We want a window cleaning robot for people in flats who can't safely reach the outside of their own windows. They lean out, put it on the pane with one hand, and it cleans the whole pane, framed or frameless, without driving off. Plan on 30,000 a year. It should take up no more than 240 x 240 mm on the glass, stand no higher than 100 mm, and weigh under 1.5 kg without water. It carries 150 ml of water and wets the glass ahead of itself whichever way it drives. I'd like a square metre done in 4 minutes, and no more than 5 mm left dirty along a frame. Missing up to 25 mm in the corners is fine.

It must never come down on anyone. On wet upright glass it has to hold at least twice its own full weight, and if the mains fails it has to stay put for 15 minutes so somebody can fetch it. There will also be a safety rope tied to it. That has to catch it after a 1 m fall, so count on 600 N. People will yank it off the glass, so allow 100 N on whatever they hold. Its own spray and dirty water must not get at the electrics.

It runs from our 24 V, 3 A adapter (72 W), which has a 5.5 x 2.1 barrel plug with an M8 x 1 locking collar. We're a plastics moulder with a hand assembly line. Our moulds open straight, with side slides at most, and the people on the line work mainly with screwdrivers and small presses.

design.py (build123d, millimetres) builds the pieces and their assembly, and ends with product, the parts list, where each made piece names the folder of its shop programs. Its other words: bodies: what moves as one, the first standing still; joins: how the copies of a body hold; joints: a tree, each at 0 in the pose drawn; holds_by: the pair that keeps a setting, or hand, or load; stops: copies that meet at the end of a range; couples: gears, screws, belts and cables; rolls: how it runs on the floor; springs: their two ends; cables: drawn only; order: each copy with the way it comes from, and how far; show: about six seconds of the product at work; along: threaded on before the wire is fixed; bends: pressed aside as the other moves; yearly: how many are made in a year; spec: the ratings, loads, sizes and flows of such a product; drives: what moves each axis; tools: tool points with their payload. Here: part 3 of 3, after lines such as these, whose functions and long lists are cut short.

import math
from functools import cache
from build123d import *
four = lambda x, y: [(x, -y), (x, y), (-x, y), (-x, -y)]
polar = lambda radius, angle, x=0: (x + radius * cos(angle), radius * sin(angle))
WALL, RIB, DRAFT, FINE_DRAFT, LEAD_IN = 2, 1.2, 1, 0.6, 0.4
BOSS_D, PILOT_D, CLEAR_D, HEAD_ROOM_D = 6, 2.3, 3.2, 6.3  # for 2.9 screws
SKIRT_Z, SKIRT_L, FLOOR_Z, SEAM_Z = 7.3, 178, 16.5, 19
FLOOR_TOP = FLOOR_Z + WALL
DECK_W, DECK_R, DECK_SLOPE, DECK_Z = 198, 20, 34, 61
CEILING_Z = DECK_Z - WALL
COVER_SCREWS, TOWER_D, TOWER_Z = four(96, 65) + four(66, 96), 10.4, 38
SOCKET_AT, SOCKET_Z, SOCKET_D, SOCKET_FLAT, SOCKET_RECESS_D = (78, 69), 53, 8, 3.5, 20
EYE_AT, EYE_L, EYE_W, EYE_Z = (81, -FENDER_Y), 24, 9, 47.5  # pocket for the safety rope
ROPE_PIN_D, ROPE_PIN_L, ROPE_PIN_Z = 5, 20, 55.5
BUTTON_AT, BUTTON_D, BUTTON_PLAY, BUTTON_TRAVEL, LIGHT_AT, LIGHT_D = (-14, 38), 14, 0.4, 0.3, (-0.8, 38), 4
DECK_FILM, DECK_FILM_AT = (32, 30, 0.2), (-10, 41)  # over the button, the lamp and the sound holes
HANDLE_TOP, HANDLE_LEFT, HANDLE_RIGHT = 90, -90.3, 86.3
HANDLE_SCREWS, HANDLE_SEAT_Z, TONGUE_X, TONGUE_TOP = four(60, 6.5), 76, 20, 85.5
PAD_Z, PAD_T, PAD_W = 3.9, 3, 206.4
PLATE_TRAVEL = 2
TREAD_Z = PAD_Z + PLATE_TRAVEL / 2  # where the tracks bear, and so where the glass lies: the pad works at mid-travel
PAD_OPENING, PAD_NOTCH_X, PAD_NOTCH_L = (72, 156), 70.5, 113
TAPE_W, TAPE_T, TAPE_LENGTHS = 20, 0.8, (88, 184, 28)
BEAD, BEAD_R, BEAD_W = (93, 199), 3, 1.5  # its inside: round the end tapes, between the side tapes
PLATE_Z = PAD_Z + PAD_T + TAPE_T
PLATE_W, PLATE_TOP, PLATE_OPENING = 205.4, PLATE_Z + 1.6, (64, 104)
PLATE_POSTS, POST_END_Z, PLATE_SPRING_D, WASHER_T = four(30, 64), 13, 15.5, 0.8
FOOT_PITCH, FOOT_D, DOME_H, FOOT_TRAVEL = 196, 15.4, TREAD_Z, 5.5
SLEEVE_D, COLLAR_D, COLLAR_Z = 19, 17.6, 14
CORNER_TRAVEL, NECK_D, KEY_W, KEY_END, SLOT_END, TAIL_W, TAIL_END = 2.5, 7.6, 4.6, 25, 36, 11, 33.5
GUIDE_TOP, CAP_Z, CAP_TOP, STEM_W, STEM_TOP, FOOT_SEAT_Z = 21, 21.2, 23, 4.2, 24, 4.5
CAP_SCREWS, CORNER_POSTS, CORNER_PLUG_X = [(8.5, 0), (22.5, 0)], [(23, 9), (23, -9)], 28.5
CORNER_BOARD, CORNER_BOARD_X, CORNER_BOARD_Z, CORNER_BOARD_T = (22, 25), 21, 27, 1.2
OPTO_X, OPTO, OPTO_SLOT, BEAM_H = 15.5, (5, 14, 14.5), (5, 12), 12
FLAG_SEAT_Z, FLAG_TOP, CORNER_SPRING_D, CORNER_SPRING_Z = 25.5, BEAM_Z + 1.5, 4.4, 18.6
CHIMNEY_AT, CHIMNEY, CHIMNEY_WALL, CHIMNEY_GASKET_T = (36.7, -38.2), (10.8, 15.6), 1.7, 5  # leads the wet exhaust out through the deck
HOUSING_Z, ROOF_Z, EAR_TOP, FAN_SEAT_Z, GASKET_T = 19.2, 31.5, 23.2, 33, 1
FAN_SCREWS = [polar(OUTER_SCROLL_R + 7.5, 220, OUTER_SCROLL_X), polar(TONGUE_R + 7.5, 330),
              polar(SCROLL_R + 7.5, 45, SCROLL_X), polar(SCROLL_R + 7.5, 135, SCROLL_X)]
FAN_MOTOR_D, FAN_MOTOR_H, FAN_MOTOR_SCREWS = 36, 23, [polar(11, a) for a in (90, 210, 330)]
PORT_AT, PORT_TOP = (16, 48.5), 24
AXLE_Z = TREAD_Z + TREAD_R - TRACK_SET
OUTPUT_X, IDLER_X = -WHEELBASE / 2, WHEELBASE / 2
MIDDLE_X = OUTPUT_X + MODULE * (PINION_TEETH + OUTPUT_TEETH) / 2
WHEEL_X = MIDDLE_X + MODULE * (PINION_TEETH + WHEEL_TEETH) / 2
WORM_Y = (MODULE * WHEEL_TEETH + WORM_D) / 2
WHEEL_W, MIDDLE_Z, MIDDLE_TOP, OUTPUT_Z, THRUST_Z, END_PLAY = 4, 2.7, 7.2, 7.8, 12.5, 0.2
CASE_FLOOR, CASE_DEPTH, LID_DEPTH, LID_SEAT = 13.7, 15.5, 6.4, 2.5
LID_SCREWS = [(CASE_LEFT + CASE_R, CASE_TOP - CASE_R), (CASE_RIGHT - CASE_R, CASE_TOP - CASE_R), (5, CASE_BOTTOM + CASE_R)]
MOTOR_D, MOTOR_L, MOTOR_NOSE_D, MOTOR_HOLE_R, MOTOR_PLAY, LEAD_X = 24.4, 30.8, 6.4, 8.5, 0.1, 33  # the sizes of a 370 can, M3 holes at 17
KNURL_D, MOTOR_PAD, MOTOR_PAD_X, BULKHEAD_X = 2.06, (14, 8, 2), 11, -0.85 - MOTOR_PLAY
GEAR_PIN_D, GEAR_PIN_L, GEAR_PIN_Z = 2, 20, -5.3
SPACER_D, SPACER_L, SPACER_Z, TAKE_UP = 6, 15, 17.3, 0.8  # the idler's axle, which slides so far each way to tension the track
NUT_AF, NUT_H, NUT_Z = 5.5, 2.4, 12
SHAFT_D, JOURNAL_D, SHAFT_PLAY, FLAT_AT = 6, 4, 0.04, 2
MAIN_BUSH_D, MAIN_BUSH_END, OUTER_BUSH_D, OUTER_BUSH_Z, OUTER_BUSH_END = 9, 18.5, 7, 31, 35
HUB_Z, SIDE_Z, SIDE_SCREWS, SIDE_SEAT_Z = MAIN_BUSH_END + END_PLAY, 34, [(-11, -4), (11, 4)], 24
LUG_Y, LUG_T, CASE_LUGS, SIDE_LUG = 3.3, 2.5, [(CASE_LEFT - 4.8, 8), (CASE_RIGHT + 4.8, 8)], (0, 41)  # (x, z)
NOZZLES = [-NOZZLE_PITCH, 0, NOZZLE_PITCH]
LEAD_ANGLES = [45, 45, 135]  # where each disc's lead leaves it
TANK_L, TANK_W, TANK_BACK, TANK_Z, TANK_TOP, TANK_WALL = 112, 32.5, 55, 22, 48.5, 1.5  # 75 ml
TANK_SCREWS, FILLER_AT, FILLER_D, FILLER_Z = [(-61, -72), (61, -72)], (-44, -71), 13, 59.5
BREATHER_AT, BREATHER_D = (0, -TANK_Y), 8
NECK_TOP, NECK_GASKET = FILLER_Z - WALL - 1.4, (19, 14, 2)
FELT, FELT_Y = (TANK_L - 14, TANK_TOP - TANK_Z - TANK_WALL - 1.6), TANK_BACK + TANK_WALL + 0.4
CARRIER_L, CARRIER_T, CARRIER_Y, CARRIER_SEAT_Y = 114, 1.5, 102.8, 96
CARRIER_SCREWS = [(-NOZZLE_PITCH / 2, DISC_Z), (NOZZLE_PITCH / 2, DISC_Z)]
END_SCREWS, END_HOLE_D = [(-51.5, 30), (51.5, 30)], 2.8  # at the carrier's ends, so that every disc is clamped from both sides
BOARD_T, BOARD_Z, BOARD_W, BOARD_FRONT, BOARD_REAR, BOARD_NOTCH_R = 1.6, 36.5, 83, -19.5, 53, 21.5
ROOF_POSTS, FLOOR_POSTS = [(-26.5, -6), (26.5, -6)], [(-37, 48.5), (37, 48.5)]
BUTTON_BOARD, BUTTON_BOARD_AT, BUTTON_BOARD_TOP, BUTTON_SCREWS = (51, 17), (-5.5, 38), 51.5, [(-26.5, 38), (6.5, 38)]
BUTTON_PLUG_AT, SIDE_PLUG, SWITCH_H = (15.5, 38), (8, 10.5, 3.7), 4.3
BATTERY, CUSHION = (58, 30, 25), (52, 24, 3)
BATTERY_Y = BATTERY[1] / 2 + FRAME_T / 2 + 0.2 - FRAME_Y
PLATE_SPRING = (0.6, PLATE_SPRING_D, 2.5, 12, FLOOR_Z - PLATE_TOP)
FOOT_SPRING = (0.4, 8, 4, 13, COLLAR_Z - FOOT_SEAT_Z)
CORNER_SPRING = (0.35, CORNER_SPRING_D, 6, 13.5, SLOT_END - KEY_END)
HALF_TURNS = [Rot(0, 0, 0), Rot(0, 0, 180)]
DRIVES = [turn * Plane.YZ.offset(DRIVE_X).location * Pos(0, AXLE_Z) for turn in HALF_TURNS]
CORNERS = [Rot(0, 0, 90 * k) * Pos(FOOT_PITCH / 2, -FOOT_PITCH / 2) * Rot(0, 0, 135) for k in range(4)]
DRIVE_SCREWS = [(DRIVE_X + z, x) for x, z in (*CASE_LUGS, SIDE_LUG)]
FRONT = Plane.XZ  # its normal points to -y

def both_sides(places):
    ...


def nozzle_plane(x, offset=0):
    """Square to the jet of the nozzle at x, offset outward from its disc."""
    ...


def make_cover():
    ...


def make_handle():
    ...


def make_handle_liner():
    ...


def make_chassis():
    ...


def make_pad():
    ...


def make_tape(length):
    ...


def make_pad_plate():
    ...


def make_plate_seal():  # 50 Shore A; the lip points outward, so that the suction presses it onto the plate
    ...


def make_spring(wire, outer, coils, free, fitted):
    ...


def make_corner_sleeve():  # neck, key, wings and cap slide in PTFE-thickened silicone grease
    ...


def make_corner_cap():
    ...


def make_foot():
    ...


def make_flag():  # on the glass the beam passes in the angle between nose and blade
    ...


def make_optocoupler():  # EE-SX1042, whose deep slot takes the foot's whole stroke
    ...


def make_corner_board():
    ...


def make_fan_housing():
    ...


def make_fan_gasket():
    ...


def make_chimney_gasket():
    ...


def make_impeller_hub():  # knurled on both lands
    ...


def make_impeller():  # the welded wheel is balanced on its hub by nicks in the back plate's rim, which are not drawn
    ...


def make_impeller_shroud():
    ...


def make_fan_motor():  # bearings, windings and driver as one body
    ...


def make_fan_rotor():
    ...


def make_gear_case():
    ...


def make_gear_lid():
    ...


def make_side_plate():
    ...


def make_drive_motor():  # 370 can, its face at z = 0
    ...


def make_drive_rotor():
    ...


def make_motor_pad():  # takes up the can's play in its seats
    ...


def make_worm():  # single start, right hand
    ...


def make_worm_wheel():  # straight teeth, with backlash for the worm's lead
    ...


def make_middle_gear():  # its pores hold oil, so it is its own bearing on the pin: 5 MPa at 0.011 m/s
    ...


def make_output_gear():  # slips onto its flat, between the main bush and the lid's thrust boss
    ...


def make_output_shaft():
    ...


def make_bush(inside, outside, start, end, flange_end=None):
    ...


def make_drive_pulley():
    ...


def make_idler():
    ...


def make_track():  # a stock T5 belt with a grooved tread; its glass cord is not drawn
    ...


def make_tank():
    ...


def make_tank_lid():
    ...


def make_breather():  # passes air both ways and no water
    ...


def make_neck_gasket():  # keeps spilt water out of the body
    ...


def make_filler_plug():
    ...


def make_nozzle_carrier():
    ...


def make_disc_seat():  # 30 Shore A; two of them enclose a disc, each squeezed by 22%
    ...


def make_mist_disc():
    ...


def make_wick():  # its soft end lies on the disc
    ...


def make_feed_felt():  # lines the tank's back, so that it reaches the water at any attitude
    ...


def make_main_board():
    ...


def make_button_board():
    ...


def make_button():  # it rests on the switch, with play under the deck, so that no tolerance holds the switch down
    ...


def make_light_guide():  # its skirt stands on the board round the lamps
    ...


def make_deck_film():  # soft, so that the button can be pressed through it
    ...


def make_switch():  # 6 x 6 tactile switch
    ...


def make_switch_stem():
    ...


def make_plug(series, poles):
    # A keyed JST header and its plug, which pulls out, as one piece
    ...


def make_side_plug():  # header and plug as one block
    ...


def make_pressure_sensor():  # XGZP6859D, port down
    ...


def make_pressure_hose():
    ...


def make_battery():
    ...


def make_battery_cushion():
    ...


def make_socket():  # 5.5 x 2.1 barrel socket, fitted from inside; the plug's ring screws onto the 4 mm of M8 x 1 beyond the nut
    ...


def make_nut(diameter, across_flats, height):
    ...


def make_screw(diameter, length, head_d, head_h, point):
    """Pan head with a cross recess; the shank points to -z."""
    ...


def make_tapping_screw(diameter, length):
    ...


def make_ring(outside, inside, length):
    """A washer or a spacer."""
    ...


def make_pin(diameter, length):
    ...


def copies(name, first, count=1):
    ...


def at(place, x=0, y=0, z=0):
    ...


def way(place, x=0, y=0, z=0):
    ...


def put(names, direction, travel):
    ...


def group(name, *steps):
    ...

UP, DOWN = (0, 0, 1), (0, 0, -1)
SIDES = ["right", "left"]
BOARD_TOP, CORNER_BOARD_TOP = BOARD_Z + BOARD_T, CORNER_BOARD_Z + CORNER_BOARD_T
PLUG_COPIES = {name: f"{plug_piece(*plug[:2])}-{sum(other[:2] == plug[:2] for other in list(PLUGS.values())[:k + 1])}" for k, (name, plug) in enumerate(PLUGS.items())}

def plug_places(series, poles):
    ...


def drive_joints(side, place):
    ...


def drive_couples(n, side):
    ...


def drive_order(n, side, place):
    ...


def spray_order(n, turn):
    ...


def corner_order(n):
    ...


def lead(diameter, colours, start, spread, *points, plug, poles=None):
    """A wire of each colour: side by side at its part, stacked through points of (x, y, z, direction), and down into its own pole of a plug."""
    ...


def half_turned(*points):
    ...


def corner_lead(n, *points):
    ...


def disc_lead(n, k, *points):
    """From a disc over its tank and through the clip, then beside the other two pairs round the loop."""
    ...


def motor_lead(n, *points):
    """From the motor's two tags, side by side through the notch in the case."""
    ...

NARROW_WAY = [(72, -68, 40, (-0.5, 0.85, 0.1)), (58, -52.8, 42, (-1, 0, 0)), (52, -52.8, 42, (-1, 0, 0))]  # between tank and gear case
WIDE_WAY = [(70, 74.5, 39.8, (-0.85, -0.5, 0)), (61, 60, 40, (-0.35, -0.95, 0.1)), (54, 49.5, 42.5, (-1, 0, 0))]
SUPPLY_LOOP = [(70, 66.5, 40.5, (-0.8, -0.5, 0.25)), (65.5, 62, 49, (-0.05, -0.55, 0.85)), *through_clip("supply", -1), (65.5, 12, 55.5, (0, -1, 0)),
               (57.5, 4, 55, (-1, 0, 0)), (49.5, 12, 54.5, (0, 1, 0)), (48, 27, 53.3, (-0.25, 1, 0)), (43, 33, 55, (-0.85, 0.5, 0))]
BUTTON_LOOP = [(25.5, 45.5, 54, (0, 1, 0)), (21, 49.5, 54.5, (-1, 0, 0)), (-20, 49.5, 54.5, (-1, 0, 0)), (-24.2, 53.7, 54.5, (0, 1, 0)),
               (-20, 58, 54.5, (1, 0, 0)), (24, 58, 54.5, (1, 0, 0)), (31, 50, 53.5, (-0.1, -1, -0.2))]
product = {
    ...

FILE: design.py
    "joins": [
        ["Impeller hub-1", "Fan rotor-1", "press"], ["Impeller-1", "Impeller hub-1", "overmould"], ["Impeller shroud-1", "Impeller-1", "weld"],
        *[[screw, "Fan motor-1", "glue"] for screw in copies("Motor screw", 1, 3)],  # thread lock
        ["Fan gasket-1", "Chassis-1", "glue"], ["Chimney gasket-1", "Cover-1", "glue"], ["Battery cushion-1", "Battery-1", "glue"],
        ["Deck film-1", "Cover-1", "glue"],
        ["Plate seal-1", "Chassis-1", "press"],  # its back is squeezed by 15% in the groove
        ["Pressure hose-1", "Chassis-1", "press"],  # stretched over both ports, and caught between floor and sensor
        ["Pressure sensor-1", "Main board-1", "solder"],
        ["Switch-1", "Button board-1", "solder"], ["Button plug-1", "Button board-1", "solder"],
        *[[plug, "Main board-1", "solder"] for plug in PLUG_COPIES.values()],
        *[[f"{part}-{n}", f"Corner board-{n}", "solder"] for part in ("Optocoupler", "Corner plug") for n in range(1, 5)],
        *[[f"{a}-{n}", f"{b}-{n}", how] for n in (1, 2) for a, b, how in (
            ("Worm", "Drive rotor", "press"), ("Main bush", "Gear case", "press"),
            ("Outer bush", "Side plate", "press"), ("Tank lid", "Tank", "weld"), ("Filler plug", "Tank lid", "press"),
            ("Neck gasket", "Tank lid", "glue"), ("Breather", "Tank lid", "glue"), ("Motor pad", "Gear case", "glue"))],
        # The pad is not sewn: its loop back clings to the tapes' hooks and peels off for washing
        *[[tape, to, how] for tape in (*copies("End tape", 1, 2), *copies("Side tape", 1, 2), *copies("Short tape", 1, 4))
          for to, how in (("Pad plate-1", "glue"), ("Pad-1", "sew"))],
    ],
    "joints": [
        {"name": "fan", "type": "hinge", "on": "body", "moves": "fan", "at": [0, 0, FAN_SEAT_Z], "axis": list(UP)},
        *drive_joints("right", DRIVES[0]), *drive_joints("left", DRIVES[1]),
        {"name": "pad", "type": "slide", "on": "body", "moves": "pad", "at": [0, 0, PLATE_TOP], "axis": list(UP), "range": [0, PLATE_TRAVEL]},
        *[{"name": f"corner {n}", "type": "slide", "on": "body", "moves": f"corner {n}", "at": at(place, z=FLOOR_Z), "axis": way(place, x=1),
           "range": [0, CORNER_TRAVEL]} for n, place in enumerate(CORNERS, 1)],
        *[{"name": f"foot {n}", "type": "slide", "on": f"corner {n}", "moves": f"foot {n}", "at": at(place, z=COLLAR_Z), "axis": list(UP),
           "range": [0, FOOT_TRAVEL]} for n, place in enumerate(CORNERS, 1)],
        {"name": "button", "type": "slide", "on": "body", "moves": "button", "at": [*BUTTON_AT, DECK_Z], "axis": list(DOWN),
         "range": [-BUTTON_PLAY, BUTTON_TRAVEL], "holds_by": ["Switch-1", "Switch stem-1"]},
    ],
    "stops": [
        {"joint": "pad", "at": 0, "between": ["Pad plate-1", "Plate washer-1"]}, {"joint": "pad", "at": PLATE_TRAVEL, "between": ["Pad plate-1", "Chassis-1"]},
        *[{"joint": f"corner {n}", "at": end, "between": [f"Corner sleeve-{n}", "Chassis-1"]} for n in range(1, 5) for end in (0, CORNER_TRAVEL)],
        *[{"joint": f"foot {n}", "at": 0, "between": [f"Flag-{n}", f"Corner cap-{n}"]} for n in range(1, 5)],
        *[{"joint": f"foot {n}", "at": FOOT_TRAVEL, "between": [f"Foot-{n}", f"Corner sleeve-{n}"]} for n in range(1, 5)],
        {"joint": "button", "at": -BUTTON_PLAY, "between": ["Button-1", "Cover-1"]}, {"joint": "button", "at": BUTTON_TRAVEL, "between": ["Switch stem-1", "Switch-1"]},
    ],
    "couples": [*drive_couples(1, "right"), *drive_couples(2, "left")],
    "bends": [["Plate seal-1", "Pad plate-1"]],
    "springs": [
        *[{"copy": f"Plate spring-{n}", "from": ["pad", [x, y, PLATE_TOP]], "to": ["body", [x, y, FLOOR_Z]]} for n, (x, y) in enumerate(PLATE_POSTS, 1)],
        *[{"copy": f"Foot spring-{n}", "from": [f"foot {n}", at(place, z=FOOT_SEAT_Z)], "to": [f"corner {n}", at(place, z=COLLAR_Z)]} for n, place in enumerate(CORNERS, 1)],
        *[{"copy": f"Corner spring-{n}", "from": [f"corner {n}", at(place, KEY_END, 0, CORNER_SPRING_Z)], "to": ["body", at(place, SLOT_END, 0, CORNER_SPRING_Z)]}
          for n, place in enumerate(CORNERS, 1)],
    ],
    "drives": [
        {"joint": "fan", "by": ["Fan motor-1", "Fan rotor-1"], "rated": 0.015, "peak": 0.02, "speed": 150000},
        *[{"joint": f"{side} track", "by": [f"Drive motor-{n}", f"Drive rotor-{n}"], "rated": 0.3, "peak": 0.7, "speed": 240} for n, side in enumerate(SIDES, 1)],
    ],
    "tools": [{"on": "Chassis-1", "at": [0, 0, TREAD_Z], "payload_kg": 0.15}],  # the water, which lies in the two tanks
    "rolls": {"along": [0, -1, 0], "wheels": [[f"{side} track", f"Drive pulley-{n}"] for n, side in enumerate(SIDES, 1)]},
    # Rails: 24 V 3 A from the adapter, by its locking plug, the socket, supply lead and a 4 A fuse; 3.3 V 0.5 A from a step-down converter.
    #   When the adapter fails, a step-up converter holds the motor rail at 19.3 V, 1.2 A, from the battery's 12 to 16.8 V, 2.1 A at most.
    #   The controller measures the inlet: under 21 V it stops tracks and spray, and slows the fan.
    #   A four-cell charger fills the battery in 3.3 hours at 0.24 A, ends at 16.8 V, and waits while its thermistor is hot or cold or the tracks run.
    #   The controller measures the battery too: neither fan nor tracks start until it holds enough for 15 minutes without the adapter.
    # Fan motor: own driver, for 12 to 26 V, 2.1 A; four-core lead (supply, ground, PWM, speed pulse).
    # Track motors: one DRV8870 bridge each, limited to 0.4 A, its shunt read for stalls; two-core leads.
    #   When both together draw over 0.6 A, the controller stops the spray.
    # Mist discs: one DRV8870 bridge and a resonant coil of 150 uH for each row of three, 0.2 A; a two-core lead to each disc.
    # Corner optocouplers: 3.3 V, three-core leads to controller inputs. Each reports an edge when its foot drops 1 mm, and a frame when
    #   its sleeve yields 1.5 mm. Gyroscope and pressure sensor: I2C on the main board.
    # Button and indicator: five-core lead. A short press turns the track and spray bridges off; only a long press stops the fan.
    # The adapter, rope and handset are accessories, and are left out.
    "cables": [
        *lead(1.5, ("red", "black"), ("body", (SOCKET_AT[0] - 0.25, SOCKET_AT[1], SOCKET_Z - WALL - 11), (-1, 0, 0)), (0, 3, 0), *SUPPLY_LOOP, plug="supply"),
        *lead(1.3, ("red", "yellow", "black"), ("body", (-BATTERY[0] / 2, -45, 49), (-1, 0, 0)), (0, 0, 1.5), (-37, -37, 52, (0, 1, 0.2)),
              (-32.5, -22, 55, (0.5, 0.85, 0)), plug="battery"),
        *lead(1.2, ("red", "black", "blue", "yellow"), ("body", (*polar(FAN_MOTOR_D / 2, 22.5), 54.5), (*polar(1, 22.5), 0)), (*polar(1.3, 112.5), 0), plug="fan"),
        *motor_lead(0, (49, 28, 57, (-0.85, -0.52, 0))),
        *motor_lead(1, (-53, -27, 57, (0.57, 0.82, 0)), (-43, -13, 54, (0.57, 0.82, -0.3))),
        *corner_lead(1, *NARROW_WAY, (47, -47, 43, (0, 1, 0.1)), (47, -29, 47, (0, 1, 0.25)), (41.5, -20.5, 50, (-0.7, 0.7, 0))),
        *corner_lead(2, *WIDE_WAY, (36, 49.5, 50.5, (-1, 0, 0))),
        *corner_lead(3, *half_turned(*NARROW_WAY), (-35, 50.5, 50.5, (1, -0.15, 0))),
        *corner_lead(4, *half_turned(*WIDE_WAY), (-41, -38, 44, (0.2, 1, 0.2)), (-38.5, -23.5, 50, (0.15, 1, 0))),
        *[wire for k in range(3) for wire in disc_lead(0, k, (36, -8, 53, (-0.9, -0.4, -0.1)))],
        *[wire for k in range(3) for wire in disc_lead(1, k, (-48, 12, 55, (0, 1, 0)), (-45, 29, 53, (0.6, 0.8, -0.1)))],
        *lead(0.8, ("white", "red", "green", "blue", "black"),
              ("body", (BUTTON_PLUG_AT[0] + SIDE_PLUG[0] / 2, BUTTON_PLUG_AT[1], BUTTON_BOARD_TOP + SIDE_PLUG[2] / 2), (1, 0, 0)), (0, 1.5, 0),
              *BUTTON_LOOP, plug="button"),
    ],
    "order": [
        *drive_order(1, "right", DRIVES[0]), *drive_order(2, "left", DRIVES[1]), *spray_order(1, HALF_TURNS[0]), *spray_order(2, HALF_TURNS[1]),
        # The impeller is not pushed onto its hub but moulded round it
        group("wheel", {"put": ["Impeller hub-1"]}, put("Impeller-1", DOWN, 12), put("Impeller shroud-1", DOWN, 8)),
        group("fan", {"put": ["Fan housing-1"]}, put(["Fan motor-1", "Fan rotor-1"], UP, 24), put(copies("Motor screw", 1, 3), DOWN, 20), put("@wheel", DOWN, 14)),
        group("controller", {"put": ["Main board-1"]}, put(list(PLUG_COPIES.values()), UP, 5), put("Pressure sensor-1", DOWN, 5)),
        group("button panel", {"put": ["Button board-1"]}, put(["Switch-1", "Switch stem-1"], UP, 5), put("Button plug-1", UP, 8)),
        group("top", {"put": ["Cover-1"]}, put("Handle liner-1", UP, 20), put("Handle-1", UP, 28), put(copies("Handle screw", 1, 4), DOWN, 68),
              put("Socket-1", DOWN, 45), put("Socket nut-1", UP, 42), put(["Rope pin-1", "Chimney gasket-1"], DOWN, 42),
              put(["Button-1", "Light guide-1"], DOWN, 45), put("@button panel", DOWN, 42),
              put(copies("Button screw", 1, 2), DOWN, 42),
              *[{"put": [f"@spray unit {n}"], "path": [way(turn, y=3.5), way(turn, z=-42)]} for n, turn in enumerate(HALF_TURNS, 1)],
              put(copies("Tank screw", 1, 4), DOWN, 42), put(copies("Filler plug", 1, 2), UP, 40),
              put("Deck film-1", UP, 40)),
        group("plate", {"put": ["Pad plate-1"]}, *[put(copies(name, 1, count), DOWN, 5) for name, count in (("End tape", 2), ("Side tape", 2), ("Short tape", 4))]),
        {"put": ["Chassis-1"]},
        *[step for n in range(1, 5) for step in corner_order(n)],
        put("Fan gasket-1", UP, 26), put("@fan", UP, 30), put(copies("Housing screw", 1, 4), UP, 46),
        put("@right drive", UP, 55), put("@left drive", UP, 55), put(copies("Drive screw", 1, 6), UP, 40),
        put("Pressure hose-1", UP, 40), put("@controller", UP, 34), put(copies("Board screw", 1, 4), UP, 30),
        put("Battery-1", UP, 30), put("Battery cushion-1", UP, 5),
        put("@top", UP, 45), put(copies("Cover screw", 1, 8), DOWN, 48),
        put("Plate seal-1", DOWN, 18), put(copies("Plate spring", 1, 4), DOWN, 18), put("@plate", DOWN, 16),
        put(copies("Plate washer", 1, 4), DOWN, 15), put(copies("Plate screw", 1, 4), DOWN, 22), put("Pad-1", DOWN, 10),
    ],
    "show": [
        {"move": {"button": BUTTON_TRAVEL}, "seconds": 0.3},
        {"move": {"button": 0, "fan": 1440, "pad": round(TREAD_Z - PAD_Z, 1), **{f"foot {n}": TREAD_Z for n in range(1, 5)}}, "seconds": 1},
        {"move": {"fan": 4320, "roll": 140}, "seconds": 2, "steady": True},
        {"move": {"fan": 5040, "corner 1": CORNER_TRAVEL, "corner 4": CORNER_TRAVEL}, "seconds": 0.5, "steady": True},
        {"move": {"fan": 7920, "roll": 0, "corner 1": 0, "corner 4": 0}, "seconds": 2, "steady": True},
    ],
    "spec": {"size": [215, 215, 90], "grams": 1300, "volts": 24, "watts": 72,
             "flows": [{"of": "air", "bar": 0.05, "in": [10, 10, PLATE_Z], "out": [*CHIMNEY_AT, DECK_Z - 1], "bore": 2}],
             "loads": [{"on": "Handle-1", "newtons": 100, "way": list(UP), "at": [0, 0, HANDLE_TOP]},  # pulled off the glass
                       {"on": "Rope pin-1", "newtons": 600, "way": list(UP), "at": [*EYE_AT, ROPE_PIN_Z]}]},  # caught by the rope after a fall of 1 m
}

if __name__ == "__main__":
    flip = Rot(180, 0, 0)
    screw, short_screw, tiny_screw = (make_tapping_screw(*size) for size in ((2.9, 9.5), (2.9, 6.5), (2.2, 6.5)))
    stop_screw, idler_screw = (make_screw(3, length, 5.6, 2.4, (0.35, 0.35)) for length in (3, 25))
    each = lambda places, piece: [place * piece for place in places]
    level = lambda points, z, turn=Rot(0, 0, 0): [Pos(x, y, z) * turn for x, y in points]
    within = lambda frames, *places: [frame * place for frame in frames for place in places]
    motor = Pos(0, WORM_Y) * Plane(origin=(0, 0, 0), x_dir=(0, 1, 0), z_dir=(1, 0, 0)).location
    seats = [nozzle_plane(x).location * Rot(0, 0, angle) * turn for turn in (flip, Rot(0, 0, 0)) for x, angle in zip(NOZZLES, LEAD_ANGLES)]
    end_y, side_x, tape_z = (BEAD[1] - TAPE_W) / 2 - 0.5, PAD_NOTCH_X - 2 - TAPE_W / 2, PAD_Z + PAD_T
    assembly = Compound(children=[
        Pos(0, 0, 0) * make_chassis(),  # Chassis-1
        Pos(0, 0, 0) * make_cover(),  # Cover-1
        Pos(0, 0, 0) * make_handle(),  # Handle-1
        Pos(0, 0, 0) * make_handle_liner(),  # Handle liner-1
        *each(level(COVER_SCREWS, TOWER_Z - WALL, flip), screw),  # Cover screw
        *each(level(HANDLE_SCREWS, HANDLE_SEAT_Z - WALL, flip), screw),  # Handle screw
        Pos(*EYE_AT, ROPE_PIN_Z) * Rot(0, 90, 0) * Pos(0, 0, -ROPE_PIN_L / 2) * make_pin(ROPE_PIN_D, ROPE_PIN_L),  # Rope pin-1
        Pos(0, 0, 0) * make_pad_plate(),  # Pad plate-1
        Pos(0, 0, PAD_Z) * make_pad(),  # Pad-1
        *each(level(both_sides([(0, end_y)]), tape_z), make_tape(TAPE_LENGTHS[0])),  # End tape
        *each(level(both_sides([(side_x, 0)]), tape_z, Rot(0, 0, 90)), make_tape(TAPE_LENGTHS[1])),  # Side tape
        *each(level(four(PAD_NOTCH_X + TAPE_W / 2, (PAD_NOTCH_L + TAPE_LENGTHS[2]) / 2 + 1), tape_z, Rot(0, 0, 90)), make_tape(TAPE_LENGTHS[2])),  # Short tape
        Pos(0, 0, 0) * make_plate_seal(),  # Plate seal-1
        *each(level(PLATE_POSTS, PLATE_TOP), make_spring(*PLATE_SPRING)),  # Plate spring

        *each(level(PLATE_POSTS, POST_END_Z, flip), make_ring(9, CLEAR_D, WASHER_T)),  # Plate washer
        *each(level(PLATE_POSTS, POST_END_Z - WASHER_T, flip), short_screw),  # Plate screw
        *each(CORNERS, make_corner_sleeve()),  # Corner sleeve
        *each(CORNERS, make_corner_cap()),  # Corner cap
        *each(CORNERS, make_foot()),  # Foot
        *each(CORNERS, make_flag()),  # Flag
        *each(within(CORNERS, Pos(0, 0, FLAG_SEAT_Z)), tiny_screw),  # Flag screw
        *each(within(CORNERS, Pos(0, 0, FOOT_SEAT_Z)), make_spring(*FOOT_SPRING)),  # Foot spring
        *each(within(CORNERS, Pos(KEY_END, 0, CORNER_SPRING_Z) * Rot(0, 90, 0)), make_spring(*CORNER_SPRING)),  # Corner spring
        *each(within(CORNERS, Pos(0, 0, CORNER_BOARD_Z)), make_corner_board()),  # Corner board
        *each(within(CORNERS, Pos(OPTO_X, 0, CORNER_BOARD_TOP)), make_optocoupler()),  # Optocoupler
        *each(within(CORNERS, Pos(CORNER_PLUG_X, 0, CORNER_BOARD_TOP) * Rot(0, 0, 90)), make_plug("ZH", 3)),  # Corner plug
        *each(within(CORNERS, *level(CAP_SCREWS, CAP_TOP)), tiny_screw),  # Cap screw
        *each(within(CORNERS, *level(CORNER_POSTS, CORNER_BOARD_TOP)), tiny_screw),  # Sensor screw
        Pos(0, 0, 0) * make_fan_housing(),  # Fan housing-1
        Pos(0, 0, FLOOR_TOP) * make_fan_gasket(),  # Fan gasket-1
        Pos(0, 0, CEILING_Z - CHIMNEY_GASKET_T) * make_chimney_gasket(),  # Chimney gasket-1
        Pos(0, 0, 0) * make_impeller_hub(),  # Impeller hub-1
        Pos(0, 0, 0) * make_impeller(),  # Impeller-1
        Pos(0, 0, 0) * make_impeller_shroud(),  # Impeller shroud-1
        Pos(0, 0, FAN_SEAT_Z) * make_fan_motor(),  # Fan motor-1
        Pos(0, 0, FAN_SEAT_Z) * make_fan_rotor(),  # Fan rotor-1
        *each(level(FAN_MOTOR_SCREWS, FAN_SEAT_Z - WALL, flip), make_screw(2.5, 5, 5, 2.1, (0.3, 0.3))),  # Motor screw
        *each(level(FAN_SCREWS, EAR_TOP), screw),  # Housing screw
        *each(DRIVES, make_gear_case()),  # Gear case
        *each(DRIVES, make_gear_lid()),  # Gear lid
        *each(DRIVES, make_side_plate()),  # Side plate
        *each(within(DRIVES, motor), make_drive_motor()),  # Drive motor
        *each(within(DRIVES, motor), make_drive_rotor()),  # Drive rotor
        *each(within(DRIVES, motor * Pos(MOTOR_HOLE_R, 0) * flip), stop_screw),  # Stop screw
        *each(within(DRIVES, Pos(MOTOR_PAD_X, WORM_Y, CASE_FLOOR - MOTOR_PAD[2])), make_motor_pad()),  # Motor pad
        *each(within(DRIVES, motor * Pos(0, 0, WHEEL_X)), make_worm()),  # Worm
        *each(within(DRIVES, Pos(WHEEL_X, 0)), make_worm_wheel()),  # Worm wheel
        *each(within(DRIVES, Pos(MIDDLE_X, 0)), make_middle_gear()),  # Middle gear
        *each(within(DRIVES, Pos(OUTPUT_X, 0)), make_output_gear()),  # Output gear
        *each(within(DRIVES, Pos(OUTPUT_X, 0)), make_output_shaft()),  # Output shaft
        *each(within(DRIVES, Pos(OUTPUT_X, 0)), make_bush(SHAFT_D, MAIN_BUSH_D, THRUST_Z, MAIN_BUSH_END, CASE_FLOOR)),  # Main bush
        *each(within(DRIVES, Pos(OUTPUT_X, 0)), make_bush(JOURNAL_D, OUTER_BUSH_D, OUTER_BUSH_Z, OUTER_BUSH_END)),  # Outer bush
        *each(within(DRIVES, Pos(MIDDLE_X, 0, GEAR_PIN_Z), Pos(WHEEL_X, 0, GEAR_PIN_Z)), make_pin(GEAR_PIN_D, GEAR_PIN_L)),  # Gear pin
        *each(within(DRIVES, Pos(IDLER_X, 0, SPACER_Z)), make_ring(SPACER_D, CLEAR_D, SPACER_L)),  # Idler spacer
        *each(within(DRIVES, Pos(IDLER_X, 0, NUT_Z)), make_nut(3, NUT_AF, NUT_H)),  # Idler nut
        *each(within(DRIVES, Pos(IDLER_X, 0, SIDE_Z + WALL)), make_ring(7, CLEAR_D, 0.5)),  # Idler washer
        *each(within(DRIVES, Pos(IDLER_X, 0, SIDE_Z + WALL + 0.5)), idler_screw),  # Idler screw
        *each(within(DRIVES, Pos(OUTPUT_X, 0)), make_drive_pulley()),  # Drive pulley
        *each(within(DRIVES, Pos(IDLER_X, 0)), make_idler()),  # Idler
        *each(DRIVES, make_track()),  # Track
        *each(within(DRIVES, *level(LID_SCREWS, -LID_SEAT, flip)), screw),  # Lid screw
        *each(within(DRIVES, *level(SIDE_SCREWS, SIDE_SEAT_Z + WALL)), screw),  # Side screw
        *each(level(both_sides(DRIVE_SCREWS), AXLE_Z + LUG_Y + LUG_T), screw),  # Drive screw
        *each(HALF_TURNS, make_tank()),  # Tank
        *each(HALF_TURNS, make_tank_lid()),  # Tank lid
        *each(HALF_TURNS, make_nozzle_carrier()),  # Nozzle carrier
        *each(within(HALF_TURNS, Pos(*FILLER_AT, FILLER_Z)), make_filler_plug()),  # Filler plug
        *each(within(HALF_TURNS, Pos(*FILLER_AT, NECK_TOP)), make_neck_gasket()),  # Neck gasket
        *each(within(HALF_TURNS, Pos(*BREATHER_AT, TANK_TOP + WALL)), make_breather()),  # Breather
        *each(within(HALF_TURNS, *seats), make_disc_seat()),  # Disc seat
        *each(within(HALF_TURNS, *[nozzle_plane(x).location for x in NOZZLES]), make_mist_disc()),  # Mist disc
        *each(within(HALF_TURNS, *[Pos(x, 0) for x in NOZZLES]), make_wick()),  # Wick
        *each(within(HALF_TURNS, FRONT.offset(FELT_Y).location * Pos(0, TANK_Z + TANK_WALL + FELT[1] / 2)), make_feed_felt()),  # Feed felt
        *each(within(HALF_TURNS, *[FRONT.offset(CARRIER_SEAT_Y + 1.5).location * Pos(x, z) for x, z in CARRIER_SCREWS + END_SCREWS]), tiny_screw),  # Carrier screw
        *each(level(both_sides(TANK_SCREWS), TANK_TOP, flip), screw),  # Tank screw
        Pos(0, 0, BOARD_Z) * make_main_board(),  # Main board-1
        *each(level(ROOF_POSTS + FLOOR_POSTS, BOARD_TOP), tiny_screw),  # Board screw
        *each(plug_places("XH", 2), make_plug("XH", 2)),  # Plug XH2
        *each(plug_places("XH", 3), make_plug("XH", 3)),  # Plug XH3
        *each(plug_places("XH", 4), make_plug("XH", 4)),  # Plug XH4
        *each(plug_places("PH", 2), make_plug("PH", 2)),  # Plug PH2
        *each(plug_places("ZH", 3), make_plug("ZH", 3)),  # Plug ZH3
        *each(plug_places("ZH", 5), make_plug("ZH", 5)),  # Plug ZH5
        *each(plug_places("ZH", 6), make_plug("ZH", 6)),  # Plug ZH6
        Pos(*PORT_AT, BOARD_Z) * make_pressure_sensor(),  # Pressure sensor-1
        Pos(*PORT_AT, 0) * make_pressure_hose(),  # Pressure hose-1
        Pos(0, BATTERY_Y, ROOF_Z) * make_battery(),  # Battery-1
        Pos(0, BATTERY_Y, ROOF_Z + BATTERY[2]) * make_battery_cushion(),  # Battery cushion-1
        Pos(0, 0, BUTTON_BOARD_TOP - BOARD_T) * make_button_board(),  # Button board-1
        *each(level(BUTTON_SCREWS, BUTTON_BOARD_TOP - BOARD_T, flip), tiny_screw),  # Button screw
        Pos(*BUTTON_PLUG_AT, BUTTON_BOARD_TOP) * make_side_plug(),  # Button plug-1
        Pos(*BUTTON_AT, BUTTON_BOARD_TOP) * make_switch(),  # Switch-1
        Pos(*BUTTON_AT, BUTTON_BOARD_TOP) * make_switch_stem(),  # Switch stem-1
        Pos(*BUTTON_AT, 0) * make_button(),  # Button-1
        Pos(*LIGHT_AT, 0) * make_light_guide(),  # Light guide-1
        Pos(*DECK_FILM_AT, DECK_Z) * make_deck_film(),  # Deck film-1
        Pos(*SOCKET_AT, SOCKET_Z - WALL) * make_socket(),  # Socket-1
        Pos(*SOCKET_AT, SOCKET_Z) * make_nut(SOCKET_D, 13, 4),  # Socket nut-1
    ])
